Hand-over note, visit to a MEMS pilot line

They release micro-structures in acid, rinse in isopropanol or ethanol, and then lose devices because the drying liquid pulls them down. They need a critical point dryer: it swaps the alcohol for liquid CO2, takes that past its critical point and lets it off as gas. We expect to build 40 a year. It is premium laboratory equipment; yield and safety come before price.

**Work**
- Up to five 150 mm wafers a run (SEMI M1, 0.675 mm thick, 57.5 mm flat), kept under alcohol until the CO2 comes in. A run may take two hours.
- Chamber from 22 °C to 10 °C within 4 minutes.
- Their recipe holds 90 bar at 35 °C.
- CO2 filtered to 0.1 µm on its way in. Nothing may rub or blow above open wafers.
- Operators want to watch the liquid over the wafers.

**Place**
- A cleanroom bay at 22 °C. The machine, with everything that sticks out of it, must fit 700 mm wide, 1000 mm deep and 1200 mm high. The operator stands to load wafers, at 800 to 1050 mm.
- No more than 200 kg on the raised floor. One person rolls it out for cleaning.
- One 230 V, 50 Hz, 10 A socket, with an IEC C13 lead. There is no chilled water and no compressed air.
- Liquid CO2 comes from siphon cylinders at about 60 bar, by a hose with a G1/4 nut and a 60° cone nose. The room's exhaust pipes end in G1/4 and G3/8 male threads, as many as we ask for.

**Safety**
- IEC 61010-1, including the 250 N push at the top.
- After a power cut the operator must be able to empty the chamber without power or tools.

# The design

**A flat chamber and the force on its lid**

The wafers must stay under alcohol, so the first question is how they lie. Standing on edge they need a chamber about 165 mm across and 160 deep: 3.4 litres, with some 25 kg more wall than a flat one. I lay them flat instead. Five wafers on 3.5 mm rings make a stack of 5 × (3.5 + 0.675) = 20.9 mm, which fits a bore of 165.1 and a depth of 32. That is 0.7 litre to fill, purge and heat.

I set the working pressure at 103 bar, above the 90 bar recipe, with a relief valve at 110, a rupture disc at 128 and a water proof test at 165. The lid's O-ring seals out to Ø182, so the lid carries 10.3 MPa × π/4 × 182² = 268 kN. Four M16 studs would see 67 kN each, or 427 MPa on 157 mm², and 684 MPa at proof. That is too close to the 725 MPa yield of 17-4PH H1150. Eight studs see 213 MPa, and 342 at proof. A screwed lid would need no studs, but its thread would rub right at the bore. The nuts stand on a 212 circle, outside the seal. They are bronze, which runs dry on stainless studs without galling.

The lid is 27 mm thick. As a disc held at the stud circle, its middle sees about 1.24 × 10.3 × (106/27)² = 197 MPa, and the sight hole there roughly doubles that: 390 MPa, or 630 at proof. 316L yields near 200, so the lid is 17-4PH too. The window's pocket makes this a rough figure, so stress and fatigue there have to be worked out before the proof test. The body can be 316L, as its wall is 38 mm thick to make room for seal and studs, and its floor, 24 mm over the coolant channels, sees about 0.75 × 16.5 × (82.5/24)² = 146 MPa at proof.

A sapphire window in the lid looks down on the top wafer, and a second one in the wall lets a lamp in. The O-ring is squeezed 23% down to a metal stop, so the nuts can't crush it.

**Ten degrees in four minutes**

Body, lid, jacket ring and nuts weigh about 32 kg. Cooling them by 12 K takes 32 × 0.5 × 12 = 192 kJ, or 800 W over four minutes. A small compressor gives 550 W at -10 °C, so refrigerant fed straight to the chamber would need nearly six minutes. I store cold instead: three litres of 40% glycol at -15 °C. With the chiller adding about 320 W, the tank gives up some 115 kJ and warms by about 10 K. Coolant runs through five ribbed channels in the chamber's underside, closed by a bolted ring. A three-way valve returns it straight to the tank when no cold is wanted.

Heat must not go into that coolant, so the 800 W heater is bonded round the upper wall, away from the channels. From 5 to 35 °C the steel takes 480 kJ, which is 10 minutes at full power. Since heat has to spread to lid and floor, I expect 21 to 25.

**Letting liquid out without dry ice**

There is no compressed air, so four 24 V solenoid valves, shut without current, control fill, slow fill, purge and bleed. Each has a metering needle with its knob on the deck. The inlet meets the chamber wall at a slant and sets the liquid turning. The delivery tube rises to a crest above the chamber's rim, so alcohol can't run back into the safety manifold.

Expanding liquid CO2 takes roughly 213 J/g if no dry ice is to form. A 500 W preheater and the 80 W heater at the purge needle cover 580/213 = 2.7 g/s. Waste goes to a heated collector, where alcohol stays behind and gas leaves.

Relief valve and rupture disc could also blow into that collector, but its exhaust hose is good for only 5 bar. They get G1/4 outlets of their own at the rear, with no valve or filter between them and the chamber. A third outlet, G3/8, serves the collector's relief and a hand vent with a red knob outside the cabinet. That knob lets the CO2 out of the chamber after a power cut.

All loads together would draw 3.5 A for the chamber heater, 3.3 for preheater and collector, 0.8 for the small heaters, 1.7 for the chiller and 0.6 for the 24 V supply: 9.9 A on a 10 A socket. Preheater and collector heater therefore run only while the chamber's is off, which leaves 6.6 A.

**Stacking it into the bay**

Chiller beside chamber would take 347 mm for the condenser and 253 for the lagged chamber: 600 of the 700 mm, before any valve or side fitting. So the chiller goes below and the chamber above. A 5 mm floor plate carries compressor, tank and pump; a 5 mm bed plate at 830 mm carries chamber and valves. Between them stands a welded frame of 30 × 30 × 2 tube. Air enters at the front louvres and leaves at the rear, all below the bed. The electrics hang in a roofed tray at the back.

Four braked castors, each rated at 75 kg, stand 412 mm apart across the machine and 630 along it.

**Making forty a year**

Forty machines don't pay for moulds or casting patterns. Skins and brackets are laser-cut and bent; only the louvred panels go to the turret punch. Posts and rails are sawn tube. Chamber, lid, nuts and fittings are turned, and blocks are milled. Most CO2 tubes are bent from 6.35 mm stainless, and their twin-ferrule nuts can be undone for service. Near the wafers, CO2 meets only 316L, 17-4PH, nickel alloy, PTFE, sapphire and EPDM. Compressor, condenser, plate evaporator, pump, valves, heaters, sensors and touch panel are bought.

The frame is welded first. Valve stations, chamber and manifold go onto the bed, and most tubes are pushed in from below. Collector, vent block and preheater follow, then the chiller, the electrics tray, the right panel and the hoses. The shroud is lowered over the top, deck and console plates go on, and the remaining panels close the cabinet. Each valve station slides 4 mm either way, so that its needle can meet the deck's hole.

**Check against the brief**

- Five 150 mm wafers: met for their number and size, open for keeping them under alcohol. The pocket is 151.4 mm, and 150.6 when cold. In the filled chamber the top wafer lies 32 - 4 - 20.9 = 7 mm below the rim, under alcohol. On the way there the holder drains through its floor, so a wet transfer has to be worked out.
- Two-hour run: to be tested. My estimate is about 80 minutes, but the tank needs some 40 minutes of chilling before the first run of the day.
- 10 °C in 4 minutes: missed at the probe. I expect 3 minutes at the wetted floor, 5 for the body's mean and 7 at the probe. Coolant must run round the body's wall too, below the heater; its channels, pump and tank have to be worked out and timed at the probe.
- 90 bar: designed for 103, but not shown until the lid's stress at the pocket is worked out and the proof test passed. 35 °C: to be tested. The lid has neither heater nor temperature probe and follows late, so a trial with a probe on it must set the hold.
- Filter: met, with an element rated 0.08 µm. Nothing blows above the open bore: met, as fan and louvres sit below the bed. Nothing rubs there: open, as the lid can brush its studs as it is lifted, 15 mm outside the bore, and the holder's wire handle turns in its eyes beside the top wafer. The lid needs a guide that keeps it off the studs, and the holder a handle without a pivot.
- View of the liquid over the wafers: to be tested. The lid has an 8 mm hole for it, but the lamp shines on the holder's side, 11 mm below the top wafer. Light has to come from above, so a headlamp and a mirror on a long handle are supplied with the machine. The mirror is held slantwise over the lid's window: nobody may bend over a pane under 103 bar. With the lamp 40 mm from the eye and 400 mm from the lid, its beam shifts by 27 × 40/400 = 2.7 mm on its way through the lid, which leaves some 5 mm of the hole.
- Size: met by the machine alone. Width is 604 mm from a castor pedal swung out on the left to the filter cap on the right. With the wider stance below it grows to 2 × 339 = 678. The CO2 hose then has 700 - 339 - 291 = 70 mm to turn in on the right; its end fitting has to be chosen for that. Depth is 907 from stop-button guard to coolant sight glass, and height 1068. The loading face is at 933.
- 200 kg: to be weighed. My estimate is 148 kg with coolant; adding up the pieces points nearer 170, and the outriggers and any larger tank come on top.
- 10 A: met, at 6.6 A. The inlet takes the C13 lead. No water or air is needed.
- Hose and exhaust threads: met. The inlet is a male G1/4 with a 60° seat; the exhausts are female, two G1/4 and two G3/8.
- 250 N at the top: missed at 148 kg, and the weakest point. With the wheels turned inward the base is 176 mm from the middle, so 148 kg resists 148 × 9.81 × 176/1068 = 239 N, which is short. It needs at least 155 kg, and more if the weight sits off centre. Outriggers must set each castor 40 mm further out: 148 × 9.81 × 216/1068 = 294 N, to be proved by the push itself. How they pass the side panels' lower edges has to be worked out.
- The rest of IEC 61010-1: to be tested.
- Emptying without power or tools: missed. The hand vent needs neither, but it is unheated, so dry ice may block it for a while. Alcohol below the inlet port stays in the chamber until the power is back. There is no mechanical gauge either, so the operator must leave the vent open until its outlet stays silent. An ice plug is silent too, so the chamber needs a mechanical gauge on a port of its own. Over melting dry ice stand some 4 bar, which a 250 bar gauge of class 1.6 can miss, so it must show the last bar and yet bear the proof test. A hand valve must also drain the sump into the collector, but only once that gauge reads zero, since without heat liquid CO2 would pack the collector with dry ice. Opened too soon, it must pass no more than the collector's relief can take. Gauge, valve and their lines have to be worked out.
- Rolling by one person: to be tested.
- Price: not costed.

**Too easily tipped, and blind in a power cut**

The model that follows doesn't have the outriggers, the coolant's way round the wall, the mechanical gauge or the sump's hand valve yet. All four hold up its release, and so do the lid's stress, the wet transfer and the rubbing beside the wafers. Headlamp and mirror aren't in its parts list either, but they change nothing on the machine itself.

design.py (build123d, millimetres) builds the pieces and their assembly, and ends with product, the parts list, where each made piece names the folder of its shop programs. Its other words: bodies: what moves as one, the first standing still; joins: how the copies of a body hold; joints: a tree, each at 0 in the pose drawn; stops: copies that meet at the end of a range; order: each copy with the way it comes from, and how far; show: about six seconds of the product at work; yearly: how many are made in a year; spec: the ratings, loads, sizes and flows of such a product; drives: what moves each axis; tools: tool points with their payload; harnesses: wires and cables with their ends, holds and runs, cut to length; fills: oil, gas, sand, potting or vacuum in a vessel, not drawn; tolerances: datums, sizes and fits that matter, by piece. Part 1 of 9:

FILE: design.py
"""Critical point dryer for five 150 mm MEMS wafers."""
import math

from build123d import *

# x = 0 is the middle of the cabinet, y = 0 the front of the shroud, z = 0 the floor.

# Threads: major diameter and pitch; a pipe thread also has its name
M3, M4, M5, M6, M8, M16 = (3, 0.5), (4, 0.7), (5, 0.8), (6, 1), (8, 1.25), (16, 2)
M8_FINE, M10_FINE, M14_FINE, M18_FINE, M20_FINE = (8, 0.75), (10, 1), (14, 1), (18, 1), (20, 1)
M8_SENSOR, M22_FINE, M30_FINE = (8, 1), (22, 1.5), (30, 1.5)
R_1_8, R_1_4, R_3_8, R_3_4 = (9.728, 0.907, "R1/8"), (13.157, 1.337, "R1/4"), (16.662, 1.337, "R3/8"), (26.441, 1.814, "R3/4")  # ISO 7-1: R studs in Rp ports, with sealant
PIPE_TAPER = 1 / 16
G_1_4, G_3_8, G_1_2, G_3_4 = (13.157, 1.337, "G1/4"), (16.662, 1.337, "G3/8"), (20.955, 1.814, "G1/2"), (26.44, 1.814, "G3/4")  # ISO 228, sealed on a face
CLEAR = {M3: 3.4, M4: 4.5, M5: 5.5, M6: 6.6, M8: 9, M16: 17, M14_FINE: 14.5, M20_FINE: 20.5, M22_FINE: 22.3}
TAP_DEEP, CLINCH_HOLE = {M4: 11, M5: 10, M6: 13, M8: 15}, {M3: 4.2, M4: 5.4}  # blind threads; holes for clinch nuts and standoffs
UNDERCUT = {G_3_8: (14.5, 2.5), G_1_4: (11, 2.5), M20_FINE: (18.4, 1.5)}  # thread reliefs: diameter and width

# Shroud
WIDTH, DEPTH = 504, 816
SKIRT_Z, DECK_Z, TOP_Z = 805, 930, 1068
SLOPE_Y, SLOPE = 456, 40  # foot and angle of the console
CREST_Y = SLOPE_Y + (TOP_Z - DECK_Z) / math.tan(math.radians(SLOPE))
SHEET = 1.5  # all sheet is bent to an inside radius of its thickness
BEND_RELIEF, CORNER_GAP = (2, 4), 0.3  # width and depth of a relief; between the walls of a pan
OPENING_W, OPENING_LAP, OPENING_R = 428, 20, 10  # under the deck and console plates
SIDE_PORT_Z = 871
PURGE_FILTER_Y, INLET_Y, DATA_Y = 480, 670, 765
PURGE_FILTER_HOLE, INLET_HOLE, DATA_Z = 38, 30, 876
SHROUD_SCREW_X, SHROUD_SCREW_Z, SHROUD_FOOT_Y = 120, 855, 760
BRACKET_T, SHROUD_BRACKET_W, SHROUD_BRACKET_H, SCREW_MARGIN = 5, 280, 37, 10  # the margin: from a screw to the edge of its bracket

# Deck and console; the console's y runs up its slope
PLATE_W, PLATE_T, PLATE_R, PLATE_SCREW_IN = 468, 2, 3, 9
DECK_PLATE_Y, CONSOLE_PLATE_Y = (22, 440), (21, 193)
DECK_TOP = DECK_Z + PLATE_T
BEZEL, BEZEL_Y = (192, 118, 4), 97
SCREEN, SCREEN_UP, PILOT_AT, PILOT_D = (119, 81), 2, (-87, -50), 4
TOUCH_CASE, TOUCH_STUDS = (160, 96, 36), (176, 100)
ROCKER_X, ROCKER_Y = (-187, -155, 187), 60
SNAP_RIM, SNAP_CUT, SNAP_DEEP = (31, 14, 2), (28, 11), 16  # rockers and data socket
ROCKER_TILT = 10

# Cabinet
OVERHANG = 9
SIDE_X, FRONT_Y, REAR_Y = WIDTH / 2 - OVERHANG, OVERHANG, DEPTH - OVERHANG
FLOOR_Z = 100
PANEL_Z, PANEL_TOP, SIDE_TOP = FLOOR_Z - SHEET, SKIRT_Z + 10, SKIRT_Z - 1  # the side panels come away under the shroud's skirt
FRONT_FLANGE, REAR_FLANGE = 46, 34
SILL_W, SILL_Y, SILL_SCREW_Y, SILL_HOLE = 30, (155, 625), (200, 580), 5.5  # the side panels' flange under the floor plate, between the castors
EAR_X, EAR_Z, EAR_W, EAR_R = 190, 280, 30, 3  # carries a side panel's earth tab
FOAM_TAPE, FOAM_GAP, PANEL_SEAL_L = (15, 4.5), 3, 690
REAR_SPLIT_Z = 702  # between service panel and mains panel
PANEL_DROP = PANEL_TOP - SKIRT_Z + 2  # the mains panel drops out of the shroud before it comes away
PANEL_PIN, PIN_HOLE, FRONT_PIN_X, SERVICE_PIN_Z = (6, 10), 8, 170, 685  # pins carry front and service panel while their screws are out
LOUVRE_L, LOUVRE_W, LOUVRE_H = 124, 16, 8
LOUVRE_COLUMN, LOUVRE_PITCH, LOUVRE_Z, LOUVRE_ROWS = 131, 27.2, 172, 16
REAR_LOUVRE_X, REAR_LOUVRE_Z, REAR_LOUVRE_ROWS, REAR_CORNER = 10, 160, 10, 2  # seen from behind
FRONT_SCREW_Z = (160, 770)
SERVICE_SCREW_Z, MAINS_SCREW_Z, TRAY_SCREW_Z = (160, 650), (725, 780), (445, 680)
STOP_X, STOP_Z, STOP_HEAD, STOP_RISE, STOP_TRAVEL = -162, 729, 40, 34, 5
GUARD_D, GUARD_FLATS, GUARD_H, GUARD_WALL, GUARD_FLOOR, GUARD_GAP, GUARD_NOTCH = 78, 68, 42, 4, 2, 42, 24
BREAKER_Y, BREAKER_Z, BREAKER_BOSS, BREAKER_SCREWS, BREAKER_THROW = 258, 713, (32, 22), (19, 42), 50
BREAKER_CASE, HOOD, HOOD_FROM = (38, 51, 47), (60, 85, 12), 5  # the hood keeps drips off the breaker's tabs: width, length, skirt, and distance from the panel's face
EXHAUST_Y, EXHAUST_Z, EXHAUST_D = 755, 719, 36
DRAIN_Y, DRAIN_VALVE_Z, SPOUT_Z = 168, 427, 351
DRAIN_BEHIND = 21  # the drain line's axis behind the panel's face
COOLANT_DRAIN_Y, COOLANT_DRAIN_Z = 245, 147
MAINS_X, MAINS_Z, MAINS_CUT, MAINS_SCREWS, FUSE_X = -140, 750, (27.5, 20), 40, (-80, -45)  # IEC 60320 C14

# Frame
BOX, BOX_WALL, BOX_R, FRAME_PLATE = 30, 2, 4, 5
RIVET_HEAD, RIVET_HOLE, WELD_VENT = 1.5, 9, 3
FRAME_X = SIDE_X - 2 * SHEET - RIVET_HEAD
FRAME_FRONT, FRAME_REAR, PLATE_FRONT = 25, REAR_Y - 2 * SHEET - RIVET_HEAD, 15
FLOOR_TOP, BED_TOP = FLOOR_Z + FRAME_PLATE, 830
BED_Z = BED_TOP - FRAME_PLATE
POST_X, POST_Y, POST_L = FRAME_X - BOX / 2, (FRAME_FRONT + BOX / 2, FRAME_REAR - BOX / 2), BED_Z - FLOOR_TOP
SIDE_RAIL_Y, SIDE_RAIL_L, CROSS_RAIL_L = FRAME_FRONT + BOX, FRAME_REAR - FRAME_FRONT - 2 * BOX, 2 * (FRAME_X - BOX)
RAIL_Z = (FLOOR_TOP + BOX / 2, BED_Z - BOX / 2)
PILLAR_AF, PILLAR_THREAD, PILLAR_RECESS = 13, 12, (8, 2)  # the recess clears a weld stud's flange
WELD_STUD_L, STUD_FLANGE = 12, 1
TUBE_HOLE, NUT_SLOT, FITTING_HOLE, OUTLET_HOLE, CABLE_WAY, CABLE_WAY_AT = 12, 18, 20, 26, (260, 156, 20), (-60, 648)
STATION_SLIDE = 4  # slots let a valve station slide so far each way, until its needle stands under the deck's hole
EDGE_STRIP = (4, 1.2)  # round the cable way: lap and wall
VENT, VENT_X, VENT_Y, VENT_PITCH, VENTS = (70, 8), 145, 270, 20, 11  # slots in the floor let heavy gas out
CASTOR_X, CASTOR_Y, CASTOR_HOLES, CASTOR_T = 206, (80, 710), (61.5, 51.5), 2.5
WHEEL_D, WHEEL_W, WHEEL_HUB, WHEEL_TRAIL = 75, 25, 32, 30
AXLE, PEDAL_PIVOT = (-WHEEL_TRAIL, 0, WHEEL_D / 2 - FLOOR_Z), (-45, 0, -19.75)

# Chamber and lid: 103 bar at work, relief at 110, rupture disc at 128, proved with water at 165
CHAMBER_X, CHAMBER_Y, CHAMBER_TOP = -51, 231, DECK_TOP + 1
CHAMBER_D, LID_T, DECK_GAP, RIM_CHAMFER = 241, 27, 1.5, 1
STUDS, STUD_CIRCLE, STUD_START = 8, 212, 22.5
NUT_D, NUT_H, NUT_CROWN, NUT_COLLAR, NUT_COLLAR_H, WRENCH_HOLE = 36, 15, 1.5, 26, 3, (6, 6)
GRIP_X, GRIP_D, GRIP_W, GRIP_Z, GRIP_L, GRIP_FOOT, GRIP_SCREWS, GRIP_PAD = 57, 31, 15, 15, 60, 4, 47, 25
NUT_BLENDS, NUT_LAND, STUD_DOME = (2, 2.5), 2, (4, 1, 6)  # the dome: its run, its half rise and its blend
GRIP_BLEND, GRIP_DISH = 4.5, (13, 2)
DECK_POST_CIRCLE = 274
DECK_SEAL = (258, 240, 1)  # keeps spilt alcohol from the heater
SIGHT_D = 8
BORE, CAVITY, CHAMBER_H, LEDGE_R, DISH, DISH_FLOOR_D, SUMP_D = 165.1, 32, 70, 70, 3, 62, 20
FLOOR_R, EDGE_CHAMFER, SWIRL_REACH, SIGHT_REACH = 3, 0.5, 54, 40
SHEATH = (3, 43)  # the probe's tip stands in the CO2, in the holder's middle hole under the lowest wafer
STUD_IN, STUD_SHANK, DOG_D, DOG_END, LOCK_DOWN, SET_SCREW_L = 22, 23, 13, 8, 27, 8  # a stud bottoms on its plain end, where a set screw locks it
STUD_THREAD = STUD_IN + 2
LID_LEAD_IN, NUT_LEAD_IN, STUD_LEAD_IN, PAD_PRESS, PAD_PIN = 1, 0.5, 1.5, 0.08, (4, 10)
LID_SEAL, LAMP_SEAL, JACKET_SEALS = (175, 3.5), (10, 1.5), ((100, 2.5), (178, 2.5))  # O-rings: bore and cord
GROOVE = {3.5: (4.7, 2.7), 2.5: (3.4, 1.9), 1.5: (2.1, 1.15), 1: (1.4, 0.8)}  # ISO 3601-2 grooves by cord: width and depth
WINDOW_D, WINDOW_T, GASKET_T, RETAINER_L, RETAINER_NOSE = 16, 6, 1, 9, 3
WINDOW_THREAD, WINDOW_STACK, LAMP_STACK = RETAINER_L - RETAINER_NOSE + 1, RETAINER_L + WINDOW_T + 2 * GASKET_T, RETAINER_L + WINDOW_T + GASKET_T
WALL_PORT_DOWN, SWIRL_X, SWIRL_Y, SPOT_R = 18, 72, 87, 118
SPOT_FACE, SWIRL_FACE = (26, 5), (28, 25)  # diameter, and length from the face outward
LAMP_ANGLE, LAMP_ROOM = 225, 13
HEATER_DOWN, HEATER_H, HEATER_ANGLE, HEATER_POD, HEATER_TAIL = 5, 37, 22.5, (24, 11), 17  # the band round the upper wall, and its thermostat's pod
HEATER_GAP, HEATER_NOTCH = 16, (14, 33)  # in degrees at the swirl port; degrees and depth under the rim at the lamp
CUTOUT_ANGLE, CUTOUT_DOWN, CUTOUT_STUD, CUTOUT_THREAD = 112.5, 55, 6, 8
WARMER, NEEDLE_HEATER, POT_HEATER = (6, 30, 9), (8, 40, 9), (10, 80, 12)  # diameter, length and tail
HEATER_THREAD, WARMER_THREAD, GRIP_THREAD = 10, 9, 8  # tapped depths
PROBE_TAIL, LAMP_TAIL, LEVEL_TAIL, TRANSMITTER_L, PUMP_TAIL = 45, 24, 22, 52, 85  # where their leads leave
CHANNEL_R, CHANNELS, CHANNEL_PITCH, CHANNEL_W, CHANNEL_DEEP, HEADER_D = 71, 5, 7, 4, 14, 30  # the coolant's ribbed way round the underside
LID_SENSOR_L, LID_SENSOR_GAP, LID_SENSOR_THREAD, LID_SENSOR_HOLE = 100, 0.5, 12, 8.5
JACKET_BORE, JACKET_T, JACKET_CIRCLES = 80, 8, (90, 200)
SENSOR_Y, BED_OPENING = 27, 176
SPACER_D, SPACER_H = 20, CHAMBER_TOP - CHAMBER_H - JACKET_T - BED_TOP
WRAP_T, WRAP_DOWN, WRAP_SEAM, WRAP_NOTCH = 6, HEATER_DOWN + HEATER_H + 1, 1, (10, 66)  # lagging under the heater: seam, and notch at the cut-out
WRAP_H = CHAMBER_H + JACKET_T - WRAP_DOWN
UNDERLAY_T, UNDERLAY_HOLE, EARTH_SLOT = 13, 16, (10, 28, 4)  # the lagging under the chamber
WAFER_D, WAFER_T, WAFER_FLAT, WAFERS = 150, 0.675, 57.5, 5  # SEMI M1
HOLDER_D, HOLDER_H, HOLDER_FLOOR, POCKET_D, RING_BORE, RING_H, RING_PLAY = 163, 27, 4, 151.4, 144, 3.5, 0.4  # the pocket shrinks by 0.8 when cold
NOTCHES, HOLDER_NOTCH, RING_NOTCH, HOLDER_DRAIN, HOLDER_DRAIN_CIRCLE = 8, 16, (20, 1), 8, 100
RING_LUGS, LUG_W, LUG_ROOT, LUG_TIP = 157, 12, 2.5, 0.5  # over both lugs; a lug's width and radii
HOLDER_CHAMFER, POCKET_LEAD_IN, GUTTERS, GUTTER_R, GUTTER_DEEP, GUTTER_CORNER = 2.5, (1, 2), 4, 66, 1.5, 5
WAIST_DEEP, WAIST_W, WAIST_Z = 3, 10, CAVITY - WALL_PORT_DOWN  # the ring channel before the swirl port
BAIL_WIRE, BAIL_R, BAIL_BEND, BAIL_TIP, BAIL_Z, BAIL_EYE, BAIL_STEP = 1.6, 80.5, 2, 76, 24.5, 2, (79, 23)  # the step: radius and height
TAB_R, TAB_SLOPE, BAIL_SWING = 10, 60, 176  # the bail's finger tab; folded back, it meets the holder's step

# Valves and pipes
KNOB_X, KNOB_Y, KNOB_PITCH, SLOW_KNOB_X = 180, 130, 104, -190
KNOB_D, KNOB_SKIRT, KNOB_Z, KNOB_TICKS = 21, 19, (7, 17, 36), 25
STATIONS = {"bleed": (KNOB_X, KNOB_Y), "purge": (KNOB_X, KNOB_Y + KNOB_PITCH),
            "fill": (KNOB_X, KNOB_Y + 2 * KNOB_PITCH), "slow fill": (SLOW_KNOB_X, KNOB_Y + 2 * KNOB_PITCH)}
NEEDLE_TURNS, NEEDLE_SET, NEEDLE_SIDE, NEEDLE_BELOW, ORIFICE, STEM_D = 8, 1, 14, 16, 3, 5
VALVE_L, VALVE_AXIS, VALVE_SEAT, VALVE_LIFT, VALVE_SCREWS = 40, 12, 18, 1.5, ((10, 12), (-10, -12))
PAD_T, BASE_H, BLOCK_R, NIPPLE_HEX = 4, 20, 2, 6
NEEDLE_BODY, SADDLE, SADDLE_OFF, SADDLE_Z, SADDLE_PLAY = 20, (50, 30, 48), (-7, -4), 838, 0.2  # the heated saddle round a needle valve
LINE_Z = BED_TOP + PAD_T + BASE_H + VALVE_AXIS
VALVE_OFF = NEEDLE_SIDE + NIPPLE_HEX + VALVE_L / 2  # from a needle to its solenoid valve
TUBE_D, TUBE_WALL, TUBE_R, PASSAGE = 6.35, 0.9, 14, 4.6  # 1/4 inch
LARGE_D, LARGE_PASSAGE, LARGE_STOP = 12.7, 10.5, 17  # 1/2 inch
PORT_DEEP, STRAIGHT_STOP, LONG_STOP, CHECK_STOP, ELBOW_UP, ELBOW_STOP = 8, 9, 15, 31, 12, 11  # twin-ferrule fittings
FERRULES = {TUBE_D: (11, 14, 15), LARGE_D: (19, 22, 23)}  # by tube: neck, the nut's flats, and the socket's depth
STREET_BODY, STREET_L = 16, 30  # a street elbow's leg brings the ferrule nut under the bed, where a spanner has room
BLOCK, BLOCK_X, BLOCK_PORTS, BLOCK_SCREWS = (110, 30, 56), 235, (-45, -85), (-65, -103)  # filter blocks
FILTER_ROOM, FILTER_STEM, STEM_IN, STEM_SEAL, CAP_SEAL = (10, 50), 6, 12, (4.2, 1), (12, 1.5)
STEM_SEAL_Z = 3 - FILTER_ROOM[1] - STEM_IN
BLOCK_ROOM, GALLERY_MOUTH, GALLERY_CONE = 10.2, 7.4, 60  # the room as drilled in the block; diameter and angle of the lead-in behind it
GALLERY_LEAD = GALLERY_MOUTH / 2 / math.tan(math.radians(GALLERY_CONE / 2))
GALLERY_APEX = FILTER_ROOM[1] + 0.3 * (BLOCK_ROOM - GALLERY_MOUTH) + GALLERY_LEAD
FILTER_PLAY, INLET_BORE = 1.5, 8  # an element's end play
MALE_L, ADAPTER_IN, ADAPTER_OUT, NECK_IN, NECK_NOSE, LONG_PORT, CAP_ROOM = 7, 7.5, 2.2, 12, 2.5, 13, (12, 26)
BONDED_SEAL, NECK_SEAL = (20.6, 13.7, 2), (23.8, 17.3, 2)  # under G1/4 and G3/8 fittings
SEAL_T = BONDED_SEAL[2]
NECK_LIP, NECK_MEMBRANE = (18.75, 2.5), (14.8, 0.25)  # the G3/8 seal's rubber: diameter and free height of its lip, bore and thickness of its membrane
TAPER_L = 12  # of an R1/4 or R3/8 stud
NECK_L, NECK_AF, NECK_HEX, NECK_WAIST, CAP_AT, CAP_L, CAP_AF = 48, 22, (13, 26), 16, 36, 32, 24
NECK_COLLAR, INLET_NOSE, CAP_FOOT, CAP_BEVEL, CAP_HEX, CAP_CROWN = 21.8, 17, 22, (28, 4), 23, (19, 2)  # bevel and crown: diameter and chamfer
CAP_STOP = NECK_L - CAP_AT  # the neck's nose meets metal here, which sets the O-ring's squeeze
CAP_THREAD, CAP_SEAT = CAP_STOP - 2, CAP_STOP + GROOVE[CAP_SEAL[1]][1]
INLET_L, INLET_AF, INLET_HEX, ADAPTER_L, ADAPTER_AF, ADAPTER_HEX = 28, 22, (12, 22), 26, 14, (6, 12)
GAUGE_L, HOSE_CONE = 6, (10.4, 60)  # ISO 7-1: from an R1/4 stud's end to its full size; BS 5200: mouth and angle of a G1/4 hose seat
ADAPTER_THREAD = (ADAPTER_HEX[1] + UNDERCUT[G_1_4][1], ADAPTER_L)
MANIFOLD, MANIFOLD_Y, MANIFOLD_PORTS, MANIFOLD_SCREWS = (130, 40, 50), 490, (40, -20), (10, -50)
MANIFOLD_X = CHAMBER_X + SWIRL_X - MANIFOLD_PORTS[0]
SAFETY_OUT = 22  # from the manifold to the outlet of relief valve and disc holder
RELIEF_SEAT, RELIEF_L, RELIEF_STEM, RELIEF_LIFT = 14, 78, 6, 2
TUBE_LEVEL, TUBE_STEP = 782, 9  # the tubes cross under the bed in layers
GOOSENECK_Z = 960  # corner of the delivery tube, whose crest stands above the chamber's rim: no alcohol runs back to the manifold
OUTLETS, OUTLET_Y, OUTLET_TURN_Y = ((148, TUBE_LEVEL - TUBE_STEP), (185, TUBE_LEVEL - 2 * TUBE_STEP)), 782, 712  # x and z of the relief valve's and the rupture disc's own outlets
BURST_AF, BURST_L, BURST_IN, BURST_HOLE = 24, 22, 17, 26
LUG_MARGIN, LUG_R, LUG_STEP_Z = 19, 6, 768  # the outlet lug, which steps up over vent block and hand vent
BLOW_OFF_X, BLOW_OFF_Z = 66, 750  # the collector's relief line runs straight to the vent block
VENT_BLOCK, VENT_UPSTAND, VENT_SCREWS, VENT_SCREW_Z, VENT_SIDE_Y = (44, 60, 30), 40, 26, 30, -13  # from its bore, at the lug's rear face
HAND_VENT_OUT, HAND_VENT_SEAT, HAND_VENT_BORE, HAND_VENT_L, HAND_VENT_TURNS = 24, -4, 2, 33, 4
HANDWHEEL_D, HANDWHEEL_Z, HANDWHEEL_HUB, STEM_SLOT, VENT_DIP_Y = 30, (40, 48, 58), 14, 8, (640, 690)
PREHEATER, PREHEATER_Y, PREHEATER_PITCH, PREHEATER_FOOT = (56, 150, 42), 380, 32, (100, 24, 5)  # the pitch: between its ports
COLLECTOR_X, COLLECTOR_Z, COLLECTOR_D, COLLECTOR_WALL = 100, 500, 114.3, 3
COLLECTOR_BASE, COLLECTOR_L, COLLECTOR_LID, COLLECTOR_BOSS, WELD_LIP, SPIGOT = 36, 152, 17, 8, 5, 2
COLLECTOR_BOSS_D, SPIGOT_PLAY, SPIGOT_WALL, WARMER_SPOT = 24, 0.25, 1.5, (26, 8)  # the spot face takes a 17 mm socket
COLLECTOR_SUMP = COLLECTOR_BASE - 2 * WELD_LIP
COLLECTOR_H = COLLECTOR_BASE + COLLECTOR_L + COLLECTOR_LID
COLLECTOR_PORTS, COLLECTOR_SCREWS, SHELF_W, SHELF_R, SHELF_SCREWS, SHELF_PAD_T = 50, 56, 120, 10, 80, 8
MID_RAIL_Z = COLLECTOR_Z + SHELF_PAD_T + BOX / 2
BAFFLE_D, BAFFLE_WALL, BAFFLE_L = 25, 3, 60
VENT_HOSE, VENT_BORE, VENT_LAGGING, EXHAUST_L = (16, 13), 11, 8, 12  # the exhaust hose's outside and bore

# Chiller
AIR_DUCT_Z, AIR_DUCT_Y, AIR_DUCT_SCREW_Z, AIR_WINDOW = (140, 610), 54, (200, 560), (296, 296, 5)
COIL, COIL_DEEP, COIL_FLANGE, COIL_SCREWS, COIL_INSERT = 300, 50, 22, (328, 240), 5
COIL_TUBES, COIL_PITCH, FIN_PITCH, COIL_STUB_X, COIL_STUB_L = 24, 25, 6, -190, 80
COWL_DEEP, FAN_D, FAN_BORE, FAN_RING, FAN_FLANGE, FAN_SCREWS, FAN_MOTOR = 40, 250, 256, 50, 295, 280, (80, 55)
BLADE_ANGLE = -28  # turning clockwise as seen from the front, the fan draws the air rearward through the condenser
POT, POT_Y, POT_FEET, POT_FOOT_T, TERMINAL_BOX, TERMINAL_BOX_Z = (205, 160, 180), 370, (140, 190), 2, (70, 60, 42), 105
POT_STUB_X, POT_STUB_Y, DISCHARGE_Z, SUCTION_Z, MOUNT_D, MOUNT_H = 45, 92, 100, 140, 25, 20
LOCK_WASHER = {M4: (7.6, 4.4, 2.2), M8: (13.5, 8.7, 2)}  # diameter, bore and thickness; screws on soft sheet and plastics have a locking patch instead
DRIER_D, DRIER_L, DRIER_BRANCH, DRIER_CLIP = 20, 110, 46, 80
LIQUID_D, SUCTION_D, COPPER_WALL, SUCTION_R, SOLDER_CUP = 6.35, 9.53, 0.8, 20, 8
DISCHARGE_Y, LIQUID_Y, SUCTION_Y = 497, 510, 505  # where the copper lines turn
LOOP_Y, LOOP_Z = 380, 370  # the suction line's loop over the compressor takes up its shaking
DRIP_Y, DRIP_H, DRIP_TOP = (540, 768), 25, FLOOR_TOP + SHEET
EVAPORATOR, EVAPORATOR_STUBS, STUB_L, UNION_GASKET = (76, 206, 55), (42, 172), 20, (24, 17, 2)
EVAPORATOR_X, EVAPORATOR_Y, EVAPORATOR_Z = -126, 655, 234
STRAP_W, STRAP_SCREWS, EVAPORATOR_FEET, BRACKET_TOE, BRACKET_OVER, EXPANSION_L = 25, 104, 30, 45, 70, 46
PUMP_X, PUMP_Y, PUMP_AXIS, PUMP_SCREWS = -40, 710, 36, ((-50, -35), (-50, 35))
TANK_X, TANK_Y, TANK_D, TANK_WALL, TANK_H, TANK_PLATE = 95, 660, 154, 2, 180, 6
TANK_LEGS, TANK_LEG_H, LAGGING, COOLANT_LITRES = (160, 190), 50, 10, 3
TANK_OUT, TANK_DRAIN = (-30, PUMP_Y - TANK_Y), (45, -35)
TANK_BYPASS, TANK_RETURN, TANK_SENSORS = (-25, -35), (35, -35), ((-58, -14), (58, -14))  # the sensors draw out in front of the electrics tray
FILLER_Z, FILLER_NIPPLE, FILLER_ROOT, FILLER_IN = 318, (27, 21.6, 40), 73, 13  # at the coolant's level; the nipple: diameter, bore, length, from the tank's axis, into the neck
FILLER_D, FILLER_L, FILLER_BORE, FILLER_THREAD, FILLER_HOLE = 55, 106, 19.25, 17, 60
FILLER_MOUTH_Z, FILLER_FLAT, MOUTH_THREAD, GLASS_THREAD = 79, (19, 44), 9, 10  # the flat under the cap: height over the axis, and diameter
COOL_BODY, COOL_IN_Z, COOL_OUT_Z, COOL_LIFT = 36, 14, 32, 3
HOSE_D, HOSE_BORE, HOSE_R, SLEEVE_WALL, SLEEVE_BACK = 14, 10, 45, 9, 20
LARGE_CLIP, CLIP_W, CLIP_WALL, CLIP_TAB, CLIP_REACH = 30, 15, 2.3, 1.6, 9
HANGER_Y, HANGER_Z = (370, 540), EXHAUST_Z + LARGE_CLIP / 2 + CLIP_WALL
JACKET_HOSE_Z, JACKET_HOSE_Y = HANGER_Z - CLIP_WALL - LARGE_CLIP / 2, 450
COIL_Z = FLOOR_TOP + TANK_LEG_H + CLIP_WALL + DRIER_D / 2 + (COIL_TUBES - 1) * COIL_PITCH / 4  # its outlet lines up with the drier in its clip
BARB_D, BARB_L, BARB_BORE, BARB_HEX, BARB_UP, BARB_OUT = 10.4, 18, 7, 10, 14, 12

# Electrics
TRAY_Y, TRAY_Z, TRAY_T, TRAY_DEEP = 665, (400, 700), 2, 133
TRAY_X = FRAME_X - BOX - RIVET_HEAD
DIN_X, DIN_Z, DIN_L, DIN_SCREWS = 70, 599, 265, 250  # EN 60715 rail, 35 x 7.5
RAIL_FOOT, POLE_D, POLE_TIER, BLOCK_SIDE = 5.5, 3.6, 10, (48, 42, 33, 32)
RAIL_SIZES = {"Rail end clamp": (8, 44, 30, 30, 24), "Contactor": (45, 85, 97, 51, 68), "Power supply": (55, 90, 100, 60, 84),  # width, height, depth, nose, shoulder
              "Interface relay": (6.2, 90, 76, 60, 50), "Neutral block": (26.5, *BLOCK_SIDE), "Line block": (16, *BLOCK_SIDE), "Earth block": (26.5, *BLOCK_SIDE)}
RAIL_POLES = {"Contactor": (3, 12, 2), "Power supply": (3, 7.5, 1), "Interface relay": (1, 0, 2),  # wire entries: columns, their pitch, tiers
              "Neutral block": (5, 5, 2), "Line block": (3, 5, 2), "Earth block": (5, 5, 2)}
RELAY_X, RELAY_SCREWS, RELAY_POLES = (-87, -135), 47.6, (60, 25.4, 16)
DUCT, DUCT_WALL, DUCT_SLOT, DUCT_SCREWS = (350, 25, 80), 1.5, (4.5, 12.5), 300  # slots: width and pitch
DUCT_OFF, DUCT_LANE = (25, 82), 40  # from the middle of the tray and from the rail; the wires' height over the tray
GROMMET, GROMMET_X = (28, 25, 19), 183  # flange, hole and bore
TIE_MOUNT, EARTH_TAB, EARTH_STUD_X, LUG_T = (25, 6), 12, (-180, -105), 0.8
BOARD, BOARD_R, BOARD_Z, BOARD_HOLES, STANDOFF_L = (240, 80, 1.6), 3, 444, (230, 70), 10
SOCKETS = {  # on the board: place along its edge, upper (1) or lower edge (-1), and nets from pin 1 on
    "J1": (-40, 1, ["VIN", "GND"]), "J2": (-57, 1, ["+24V_COIL", "+24V", "+24V", "+24V_SAFE"]),
    **{f"J{3 + k}": (-105 + 11 * k, 1, ["+24V_SAFE", valve]) for k, valve in enumerate(("BLEED", "PURGE", "FILL", "SLOW"))},
    "J7": (-27, 1, ["+24V_COIL", "MAINS"]), "J8": (-16, 1, ["+24V_AUX", "LAMP"]),
    "J9": (21, 1, [net for relay in ("HEAT", "CHILL", "WARM", "THAW") for net in ("+24V_AUX", relay)]),
    "J10": (49, 1, ["+24V_AUX", "SW1", "SW2", "SW3", "GND"]), "J11": (69, 1, ["+24V_AUX", "GND", "RS485_A", "RS485_B"]),
    "J12": (89, 1, ["+24V_AUX", "LID", "GND", "LOOP", "PRESSURE"]), "J13": (105, 1, ["CHAMBER_TC+", "CHAMBER_TC-"]),
    "J14": (-105, -1, ["+24V_SAFE", "PUMP"]), "J15": (-83, -1, ["+24V_SAFE", "COOL"]),
    "J16": (-16, -1, ["+24V_AUX", "LEVEL", "GND"]), "J17": (16, -1, ["TANK_TC+", "TANK_TC-"])}

LOW, CUT = (Align.CENTER, Align.CENTER, Align.MIN), Mode.SUBTRACT
RIGHT, LEFT, BACK, FRONT, UP, DOWN = (1, 0, 0), (-1, 0, 0), (0, 1, 0), (0, -1, 0), (0, 0, 1), (0, 0, -1)
HERE, OVER = Location(), Rot(180, 0, 0)


# Places. A port or a seat is a place whose z points out of the metal.

def aim(at, way, x=None):
    return Location(Plane(at, x or (BACK if way in (LEFT, RIGHT) else RIGHT), way))


def radial(r, angle, z):
    return Rot(0, 0, angle) * aim((r, 0, z), RIGHT)


def ring_of(count, circle, start=0, z=0, way=UP):
    return [Rot(0, 0, start + k * 360 / count) * aim((circle / 2, 0, z), way) for k in range(count)]


def corners(dx, dy, z=0, way=UP):
    return [aim((sx * dx / 2, sy * dy / 2, z), way) for sy in (-1, 1) for sx in (-1, 1)]


def pair(dx, z=0):
    return [Pos(s * dx / 2, 0, z) for s in (-1, 1)]


def out(at, z):
    return at * Pos(0, 0, z)


def plate_screws(span, z):
    return [Pos(0, sum(span) / 2) * at for at in corners(PLATE_W - 2 * PLATE_SCREW_IN, span[1] - span[0] - 2 * PLATE_SCREW_IN, z)]


def louvre_lips(x, z, rows):
    """Three columns on a panel that faces -y and stands on z = 0."""
    return [aim((x + c * LOUVRE_COLUMN, 0, z - PANEL_Z + k * LOUVRE_PITCH), FRONT) for c in (-1, 0, 1) for k in range(rows)]


CONSOLE = Location((0, SLOPE_Y, DECK_Z), (SLOPE, 0, 0))
CHAMBER = Pos(CHAMBER_X, CHAMBER_Y, CHAMBER_TOP)
CASTORS = [Location((s * CASTOR_X, y, FLOOR_Z), (0, 0, -90)) for y in CASTOR_Y for s in (-1, 1)]
SILL_SEATS = [[aim((s * POST_X, y, PANEL_Z), DOWN) for y in SILL_SCREW_Y] for s in (-1, 1)]

# On front and service panel, each from the middle of its lower edge
FILLER_WAY = aim((-TANK_X, 0, FILLER_Z - PANEL_Z), FRONT)
FRONT_LIPS = louvre_lips(0, LOUVRE_Z, LOUVRE_ROWS)
REAR_LIPS = [lip for lip in louvre_lips(REAR_LOUVRE_X, REAR_LOUVRE_Z, REAR_LOUVRE_ROWS)
             if lip.position.X > 0 or abs(lip.position.Z + LOUVRE_W / 2 - FILLER_WAY.position.Z) > FILLER_HOLE / 2 + LOUVRE_W]

# On the chamber, from the middle of its sealing face
STUD_SEATS = ring_of(STUDS, STUD_CIRCLE, STUD_START)
LOCK_SEATS = [radial(CHAMBER_D / 2, STUD_START + k * 360 / STUDS, -LOCK_DOWN) for k in range(STUDS)]
HEATER_SEAT, CUTOUT_SEAT = radial(CHAMBER_D / 2, HEATER_ANGLE, -HEATER_DOWN - HEATER_H / 2), radial(SPOT_R, CUTOUT_ANGLE, -CUTOUT_DOWN)
SWIRL_PORT = aim((SWIRL_X, SWIRL_Y, -WALL_PORT_DOWN), BACK)
LAMP_PORT = radial(SPOT_R, LAMP_ANGLE, -WALL_PORT_DOWN)
PROBE_PORT, SUMP_PORT = (aim((x, 0, -CHAMBER_H), DOWN) for x in (0, SENSOR_Y))
CHAMBER_EARTH = aim((-SENSOR_Y, 0, -CHAMBER_H), DOWN, BACK)
CHAMBER_FEET = ring_of(4, STUD_CIRCLE, 45, -CHAMBER_H, DOWN)
JACKET_SEATS = ring_of(4, JACKET_CIRCLES[0], 0, -CHAMBER_H, DOWN) + ring_of(8, JACKET_CIRCLES[1], STUD_START, -CHAMBER_H, DOWN)
JACKET_PORTS = ring_of(2, 2 * CHANNEL_R, -45, -CHAMBER_H - JACKET_T, DOWN)
CHANNEL_WALLS = [[CHANNEL_R + (k - (CHANNELS - 1) / 2) * CHANNEL_PITCH + s * CHANNEL_W / 2 for s in (-1, 1)] for k in range(CHANNELS)]
HEADERS = [out(at, -JACKET_T) for at in JACKET_PORTS]
LID_SENSOR_PORT, LID_SENSOR_WAY = Pos(-STUD_CIRCLE / 2, 0), aim((-STUD_CIRCLE / 2, 0, -CHAMBER_H), DOWN)
GRIP_SEATS = [Location((s * GRIP_X, 0, LID_T), (0, 0, 90)) for s in (-1, 1)]
GRIP_HOLES = [seat * at for seat in GRIP_SEATS for at in pair(GRIP_SCREWS)]
SWIRL_ANGLE = math.degrees(math.acos(2 * SWIRL_X / CHAMBER_D))

# On nut, grip and holder, each from its own origin
WRENCH_SEATS = [radial(NUT_D / 2, 90 * k, (NUT_COLLAR_H + NUT_H - NUT_CROWN) / 2) for k in range(4)]
GRIP_EYE, PAD_PIN_HOLE = aim((0, GRIP_W / 2, GRIP_Z), BACK), radial((GRIP_PAD + PAD_PRESS) / 2, 90, 0)
HOLDER_DRAINS = [Pos(0, 0, HOLDER_FLOOR), *ring_of(NOTCHES, HOLDER_DRAIN_CIRCLE, 0, HOLDER_FLOOR)]
BAIL_EYES = [radial(BAIL_STEP[0], 180 / NOTCHES + half, BAIL_Z) for half in (0, 180)]
BAIL_LEAN = math.degrees(math.asin(BAIL_BEND / (BAIL_R - BAIL_BEND)))  # from a pivot to where the bow begins
BAIL_KNEE = (BAIL_R - BAIL_BEND) * math.cos(math.radians(BAIL_LEAN))
TAB_LEAN = math.degrees(math.asin((TAB_R + BAIL_BEND) * math.sin(math.radians(TAB_SLOPE)) / (BAIL_R - BAIL_BEND)))  # from the bow's middle to where the tab begins
HALF_BOW = 90 - BAIL_LEAN - TAB_LEAN
BAIL_BENDS = [(0, BAIL_BEND, 90 + BAIL_LEAN), (0, BAIL_R, HALF_BOW), (0, BAIL_BEND, TAB_LEAN),  # the wire's twist before each bend, its radius and angle
              (90, BAIL_BEND, TAB_SLOPE), (180, TAB_R, 2 * TAB_SLOPE), (180, BAIL_BEND, TAB_SLOPE),
              (-90, BAIL_BEND, TAB_LEAN), (0, BAIL_R, HALF_BOW), (0, BAIL_BEND, 90 + BAIL_LEAN)]

# On a filter block, from the foot of its outer face
BLOCK_MOUTH = aim((0, 0, SIDE_PORT_Z - BED_TOP), RIGHT)
BLOCK_END = aim((-BLOCK[0], 0, SIDE_PORT_Z - BED_TOP), LEFT, DOWN)
BLOCK_RAW, BLOCK_CLEAN = (aim((x, 0, 0), DOWN) for x in BLOCK_PORTS)
BLOCK_FEET = [aim((x, 0, 0), DOWN) for x in BLOCK_SCREWS]
PURGE_BLOCK, INLET_BLOCK = (Pos(BLOCK_X, y, BED_TOP) for y in (PURGE_FILTER_Y, INLET_Y))

# On the safety manifold, from the middle of its foot
GALLERY_Z = LINE_Z - BED_TOP
FEED_PORTS, MANIFOLD_FEET = ([aim((x, 0, 0), DOWN) for x in row] for row in (MANIFOLD_PORTS, MANIFOLD_SCREWS))
DELIVERY_PORT, LET_DOWN_PORT = Pos(MANIFOLD_PORTS[1], 0, MANIFOLD[2]), aim((MANIFOLD_PORTS[0], -MANIFOLD[1] / 2, GALLERY_Z), FRONT, DOWN)
RELIEF_PORT, GAUGE_PORT = (aim((x, MANIFOLD[1] / 2, GALLERY_Z), BACK, DOWN) for x in MANIFOLD_PORTS)
DISC_PORT, WARMER_PORT = aim((MANIFOLD[0] / 2, 0, GALLERY_Z), RIGHT, DOWN), aim((-MANIFOLD[0] / 2, 0, GALLERY_Z), LEFT)
SAFETY = Pos(MANIFOLD_X, MANIFOLD_Y, BED_TOP)

# At the rear: the outlets on their lug; ports of the vent block and of the hand vent, each from its own origin
OUTLET_SEATS, BURST_PORT = [aim((x, OUTLET_Y, z), BACK) for x, z in OUTLETS], aim((0, 0, -BURST_IN), DOWN)
VENT_SEAT = Pos(BLOW_OFF_X, OUTLET_Y, BLOW_OFF_Z)
VENT_IN, VENT_OUT, VENT_SIDE = aim((0, BURST_L - VENT_BLOCK[1], 0), FRONT), aim((0, BURST_L, 0), BACK), aim((VENT_BLOCK[0] / 2, VENT_SIDE_Y, 0), RIGHT)
VENT_FEET = [aim((s * VENT_SCREWS / 2, 0, VENT_SCREW_Z), FRONT) for s in (-1, 1)]
HAND_VENT_AT = aim(out(VENT_SEAT * VENT_SIDE, HAND_VENT_OUT).position, BACK)
HAND_VENT_IN, HAND_VENT_STUD = aim((0, 0, -14), DOWN), aim((-HAND_VENT_OUT, 0, 0), RIGHT)
HANDWHEEL_SCREW = aim((0, 0, sum(HANDWHEEL_Z[:2]) / 2), FRONT)

# On valves, preheater, collector, pump and coolant filler, each from its own origin
NEEDLE_IN = aim((0, NEEDLE_SIDE, LINE_Z - DECK_TOP), BACK)
NEEDLE_OUT = aim((0, 0, LINE_Z - DECK_TOP - NEEDLE_BELOW), DOWN)
NEEDLE_SEAT_Z = LINE_Z - DECK_TOP - 3
VALVE_IN, VALVE_OUT = aim((0, VALVE_L / 2, VALVE_AXIS), BACK, DOWN), aim((0, -VALVE_L / 2, VALVE_AXIS), FRONT)
SADDLE_HEATER, SADDLE_SCREW = Pos(-NEEDLE_BODY, 0, SADDLE[2]), aim((SADDLE_OFF[0] + SADDLE[0] / 2, 0, LINE_Z - SADDLE_Z), RIGHT)
COLLECTOR_WARMER, COLLECTOR_OUT = aim((-13, -50, 15), FRONT), aim((0, 0, -COLLECTOR_BOSS), DOWN)
COLLECTOR_FEET = corners(COLLECTOR_SCREWS, COLLECTOR_SCREWS, 0, DOWN)
HEAD_PORTS, HEAD_RELIEF = corners(COLLECTOR_PORTS, COLLECTOR_PORTS, COLLECTOR_LID)[1::2], Pos(BLOW_OFF_X - COLLECTOR_X, 0, COLLECTOR_LID)  # bleed and purge
BLOW_OFF_LEG, STREET_LEG = aim((LARGE_STOP, 0, BLOW_OFF_Z - COLLECTOR_Z - COLLECTOR_H), RIGHT), aim((STREET_L, 0, ELBOW_UP), RIGHT)
PREHEATER_PORTS = [aim((s * PREHEATER_PITCH / 2, PREHEATER[1] / 2, PREHEATER[2] / 2), BACK) for s in (-1, 1)]  # in and out
PREHEATER_LEADS = aim((-PREHEATER[0] / 2 - 8, -PREHEATER_FOOT[1], PREHEATER[2] / 2), LEFT)
FILLER_MOUTH, FILLER_END = aim((0, -FILLER_FLAT[0], FILLER_MOUTH_Z), FRONT), Pos(0, 0, FILLER_L)
COOL_IN, COOL_OUT = aim((-COOL_BODY / 2, 0, COOL_IN_Z), LEFT), aim((0, -COOL_BODY / 2, COOL_OUT_Z), FRONT, UP)
COIL_LEADS, COOL_LEADS = aim((-22, 0, 34), LEFT), aim((20, 0, 54), RIGHT)
VENT_LEG, EXHAUST_TAIL = aim((BARB_OUT + 2, 0, BARB_UP), RIGHT), aim((0, 0, -EXHAUST_L), DOWN)
PUMP_IN, PUMP_OUT = aim((19, 0, PUMP_AXIS), RIGHT), aim((0, 18, PUMP_AXIS + 34), UP)
ELBOW_LEG, BARB_LEG, SAFETY_LEG = aim((ELBOW_STOP, 0, ELBOW_UP), RIGHT), aim((BARB_OUT, 0, BARB_UP), RIGHT), aim((ELBOW_STOP, 0, SAFETY_OUT), RIGHT)
DRAIN_IN, DRAIN_OUT = aim((0, 13, -DRAIN_BEHIND), BACK), aim((0, -13, -DRAIN_BEHIND), FRONT)

# On condenser, fan, drier and compressor, each from its own origin; the air flows along the condenser's z, and its y points down
COIL_PASSES = [((k - (COIL_TUBES - 1) / 2) * COIL_PITCH / 2, (COIL_DEEP + (-1)**k * COIL_PITCH * math.sin(math.radians(60))) / 2) for k in range(COIL_TUBES)]
COIL_IN, COIL_OUT = (Pos(COIL_STUB_X, COIL_PASSES[k][0], COIL_STUB_L) for k in (0, -1))
COIL_FRONT_HOLES, COIL_REAR_HOLES = corners(*COIL_SCREWS, 0, DOWN), corners(*COIL_SCREWS, COIL_DEEP)
FAN_HOLES, FAN_LEAD = ring_of(4, FAN_SCREWS, 45), aim((-FAN_MOTOR[0] / 2 - 6, 0, FAN_RING + FAN_MOTOR[1] - 15), LEFT)
DRIER_OUT, DRIER_SIDE, SWITCH_LEADS = Pos(0, 0, DRIER_L), aim((0, -DRIER_D / 2 - 2, DRIER_BRANCH), FRONT), aim((0, 14, 42), BACK)
DISCHARGE_CUP, SUCTION_CUP = aim((-POT_STUB_X, POT_STUB_Y, DISCHARGE_Z), BACK), aim((POT_STUB_X, POT_STUB_Y, SUCTION_Z), BACK)
BOX_SEAT = aim((-POT[0] / 2, 0, TERMINAL_BOX_Z), LEFT)
SOLDER_STUBS, UNION_STUBS = (corners(*EVAPORATOR_STUBS, EVAPORATOR[2] + STUB_L)[k::2] for k in (0, 1))  # on the evaporator: refrigerant, coolant
SUPPLY_SOCKET = BOX_SEAT * Pos(20, 10, TERMINAL_BOX[2])
FAN_SOCKET, SWITCH_SOCKET = (BOX_SEAT * aim((-TERMINAL_BOX[0] / 2, *at), LEFT) for at in ((-15, 10), (9, 28)))

# On the floor plate
COIL_SEAT, POT_SEAT = aim((0, AIR_DUCT_Y, COIL_Z), BACK), Pos(0, POT_Y, FLOOR_TOP + MOUNT_H)
DRIER_FOOT = Pos(COIL_STUB_X + DRIER_D / 2 + CLIP_REACH, AIR_DUCT_Y + COIL_STUB_L + DRIER_CLIP, FLOOR_TOP)
PUMP_SEAT, TANK = Pos(PUMP_X, PUMP_Y, DRIP_TOP), Pos(TANK_X, TANK_Y, DRIP_TOP + TANK_LEG_H)
FILLER_AXIS = aim((TANK_X, TANK_Y, FILLER_Z), BACK)
SHELL_PORT = out(TANK, TANK_PLATE).inverse() * out(FILLER_AXIS, TANK_D / 2)
CASTOR_SEATS = [castor * at for castor in CASTORS for at in corners(*CASTOR_HOLES)]
MOUNT_SEATS, LEG_SEATS = [POT_SEAT * at for at in corners(*POT_FEET, -MOUNT_H)], [TANK * at for at in corners(*TANK_LEGS, -TANK_LEG_H)]
PUMP_FEET = [PUMP_SEAT * Pos(*at) for at in PUMP_SCREWS]
BRACKET_FEET = [Pos(EVAPORATOR_X, EVAPORATOR_Y - EVAPORATOR_FEET) * at for at in pair(STRAP_SCREWS, DRIP_TOP)]

# Tips of tabs, wire entries and sockets, each on its own unit
CUTOUT_LEADS, BREAKER_TABS = Pos(-4, 0, 22), corners(19, 36, -56, DOWN)
ROCKER_TABS, FUSE_TABS = [aim((x, 0, -SNAP_DEEP - 7.5), DOWN) for x in (-10, 0, 10)], [at * OVER for at in pair(7, -40)]
INLET_TABS = [aim((x, y, -24), DOWN) for x, y in ((-7, -2), (7, -2), (0, 2))]  # line, neutral, earth
STOP_POLES = [[aim((x, s * 19, -39), (0, s, 0)) for x in (-5, 5)] for s in (1, -1)]
TOUCH_LINK, TOUCH_USB = (aim((x, 25, -TOUCH_CASE[2]), DOWN) for x in (-40, 40))

# Under the bed: the foot of each post from which a hose clip hangs
HANGERS = [aim((x + side * (LARGE_CLIP / 2 + CLIP_REACH), y, BED_Z), DOWN, (side, 0, 0)) for x, y, side in (
    *[(COLLECTOR_X, y, 1) for y in HANGER_Y], *[(CHAMBER_X + at.position.X, HANGER_Y[0], side) for at, side in zip(JACKET_PORTS, (-1, 1))])]


def on_side(y, z):
    return aim((SIDE_X, y, z), RIGHT)


def on_tray(x, z):
    return aim((x, TRAY_Y + TRAY_T, z), BACK, LEFT)


DIN_SEAT, BOARD_SEAT, RELAY_SEATS = on_tray(DIN_X, DIN_Z), on_tray(0, BOARD_Z), [on_tray(x, DIN_Z) * Rot(0, 0, 90) for x in RELAY_X]
DIN_HOLES = [DIN_SEAT * at for at in pair(DIN_SCREWS)]
RELAY_HOLES = [seat * at for seat in RELAY_SEATS for at in pair(RELAY_SCREWS)]
BOARD_SCREWS = corners(*BOARD_HOLES) + ring_of(2, BOARD_HOLES[1], 90)
STANDOFF_HOLES = [BOARD_SEAT * at for at in BOARD_SCREWS]
DUCT_SEATS = [on_tray(s * DUCT_OFF[0], DIN_Z + s * DUCT_OFF[1]) for s in (1, -1)]  # mains above the rail, 24 V below it
DUCT_HOLES = [seat * at for seat in DUCT_SEATS for at in pair(DUCT_SCREWS)]
GROMMET_HOLES = [on_tray(-s * GROMMET_X, DIN_Z + s * DUCT_OFF[1]) for s in (1, -1)]


def rail_poles(name, side):
    """Wire entries in the upper (1) or lower (-1) face of a device on the rail."""
    (columns, pitch, tiers), (_, height, _, _, shoulder) = RAIL_POLES[name], RAIL_SIZES[name]
    return [aim((pitch * (c - (columns - 1) / 2), side * height / 2, RAIL_FOOT + shoulder - POLE_TIER * (t + 1)), (0, side, 0)) for t in range(tiers) for c in range(columns)]


def relay_poles(side):
    return [aim((side * RELAY_POLES[0] / 2, s * RELAY_POLES[1] / 2, RELAY_POLES[2]), (side, 0, 0)) for s in (-1, 1)]


# Features. Each works on the part that is being built.

def rod(d, z0, z1, *places, mode=Mode.ADD):
    with Locations(*[out(at, z0) for at in places or [HERE]]):
        Cylinder(d / 2, z1 - z0, align=LOW, mode=mode)


def bore(d, z0, z1, *places):
    rod(d, z0, z1, *places, mode=CUT)


def block(length, width, z0, z1, *places, mode=Mode.ADD):
    with Locations(*[out(at, z0) for at in places or [HERE]]):
        Box(length, width, z1 - z0, align=LOW, mode=mode)


def hexagon(flats, z0, z1, at=HERE, mode=Mode.ADD):
    with BuildSketch(Plane(out(at, z0))) as section:
        RegularPolygon(flats / 2, 6, major_radius=False)
    extrude(section.sketch, z1 - z0, mode=mode)


def rounded(length, width, r, z0, z1, at=HERE, mode=Mode.ADD):
    with BuildSketch(Plane(out(at, z0))) as section:
        RectangleRounded(length, width, r)
    extrude(section.sketch, z1 - z0, mode=mode)


def outline(points, plane=Plane.XY):
    """A closed sketch through (u, v) or (u, v, corner radius)."""
    with BuildSketch() as shape:
        Polygon(*[p[:2] for p in points], align=None)
        for p in points:
            if len(p) == 3:
                fillet(shape.vertices().sort_by_distance((*p[:2], 0))[0], p[2])
    return plane * shape.sketch


def turned(points, at=HERE, mode=Mode.ADD):
    """The profile (r, z), revolved about the z of a place."""
    revolve(at * outline(points, Plane.XZ), Axis(at), mode=mode)


def drill(d, depth, *places):
    for at in places:
        turned([(0, 0), (d / 2, 0), (d / 2, -depth), (0, -depth - 0.3 * d)], at, CUT)


def core(thread):
    """The tapping drill: stocked in tenths up to 14, and in quarters above."""
    d = thread[0] - thread[1]
    return round(d, 1) if d < 14 else round(4 * d) / 4


def tap(thread, depth, *places):
    """A blind thread; its core is drilled three pitches deeper."""
    bore(thread[0], -depth, 0, *places)
    drill(core(thread), depth + 3 * thread[1], *places)


def ream(d, depth, *places):
    bore(d, -depth, 0, *places)
    drill(d - 0.2, depth + 2, *places)


def countersink(d, *places):
    for at in places:
        turned([(0, 0), (d / 2, 0), (0, -d / 2)], at, CUT)


def port(thread, reach, *places, deep=PORT_DEEP):
    """A pipe thread with its run-out, and the passage behind it."""
    bore(thread[0], -deep, 0, *places)
    drill(core(thread), deep + 2 * thread[1], *places)
    drill(PASSAGE, reach, *places)


def screwed_end(thread, length):
    """Profile of a male thread under z = 0: chamfer, thread and the relief at its shoulder."""
    r, root, relief = thread[0] / 2, UNDERCUT[thread][0] / 2, UNDERCUT[thread][1]
    return [(root, -length), (r, r - root - length), (r, -relief), (root, -relief), (root, 0)]


def spanner_flats(flats, z0, z1, face=0):
    """Profile along a hexagon, whose corners it bevels at 30 degrees from the diameter of its face."""
    r, beyond = (face or flats - 1) / 2, 0.6 * flats
    bevel = (beyond - r) * math.tan(math.radians(30))
    return [(r, z0), (beyond, z0 + bevel), (beyond, z1 - bevel), (r, z1)]


def from_hexagon(flats, points):
    """The profile, turned on a hexagon bar."""
    turned(points)
    hexagon(flats, points[0][1] - 1, points[-1][1] + 1, mode=Mode.INTERSECT)


def groove(inner, outer, z0, z1):
    turned([(inner, z0), (outer, z0), (outer, z1), (inner, z1)], mode=CUT)


def groove_walls(seal, pressure_inside=True):
    """The ring lies against the wall to which the pressure drives it."""
    width = GROOVE[seal[1]][0]
    inner = seal[0] / 2 + seal[1] - width if pressure_inside else seal[0] / 2
    return inner, inner + width


def seal_groove(seal, pressure_inside=True):
    groove(*groove_walls(seal, pressure_inside), -GROOVE[seal[1]][1], 0)


def wall_band(start, arc, z0, z1, over=0, mode=Mode.ADD):
    """Part of a ring that lies on the chamber's wall."""
    r = CHAMBER_D / 2
    section = outline([(r - over, z0), (r + WRAP_T + over, z0), (r + WRAP_T + over, z1), (r - over, z1)], Plane.XZ)
    revolve(Rot(0, 0, start) * section, Axis.Z, arc, mode=mode)


def band_notch(angle, arc, down):
    wall_band(angle - arc / 2, arc, -down, 0, 1, CUT)


def folded(points, t, plane, length):
    """Sheet bent along a line of points; the metal lies to the line's left."""
    line = [Vector(*p) for p in points]
    ways = [(b - a).normalized() for a, b in zip(line, line[1:])]
    near, far = [], []
    for p, a, b in zip(line, ways[:1] + ways, ways + ways[-1:]):
        q, turn = p + Vector(-a.Y - b.Y, a.X + b.X) * (t / (1 + a.dot(b))), a.cross(b).Z
        near.append((p.X, p.Y, 2 * t if turn > 0 else t) if turn else (p.X, p.Y))
        far.append((q.X, q.Y, t if turn > 0 else 2 * t) if turn else (q.X, q.Y))
    extrude(outline(near + far[::-1], plane), length, dir=plane.z_dir)
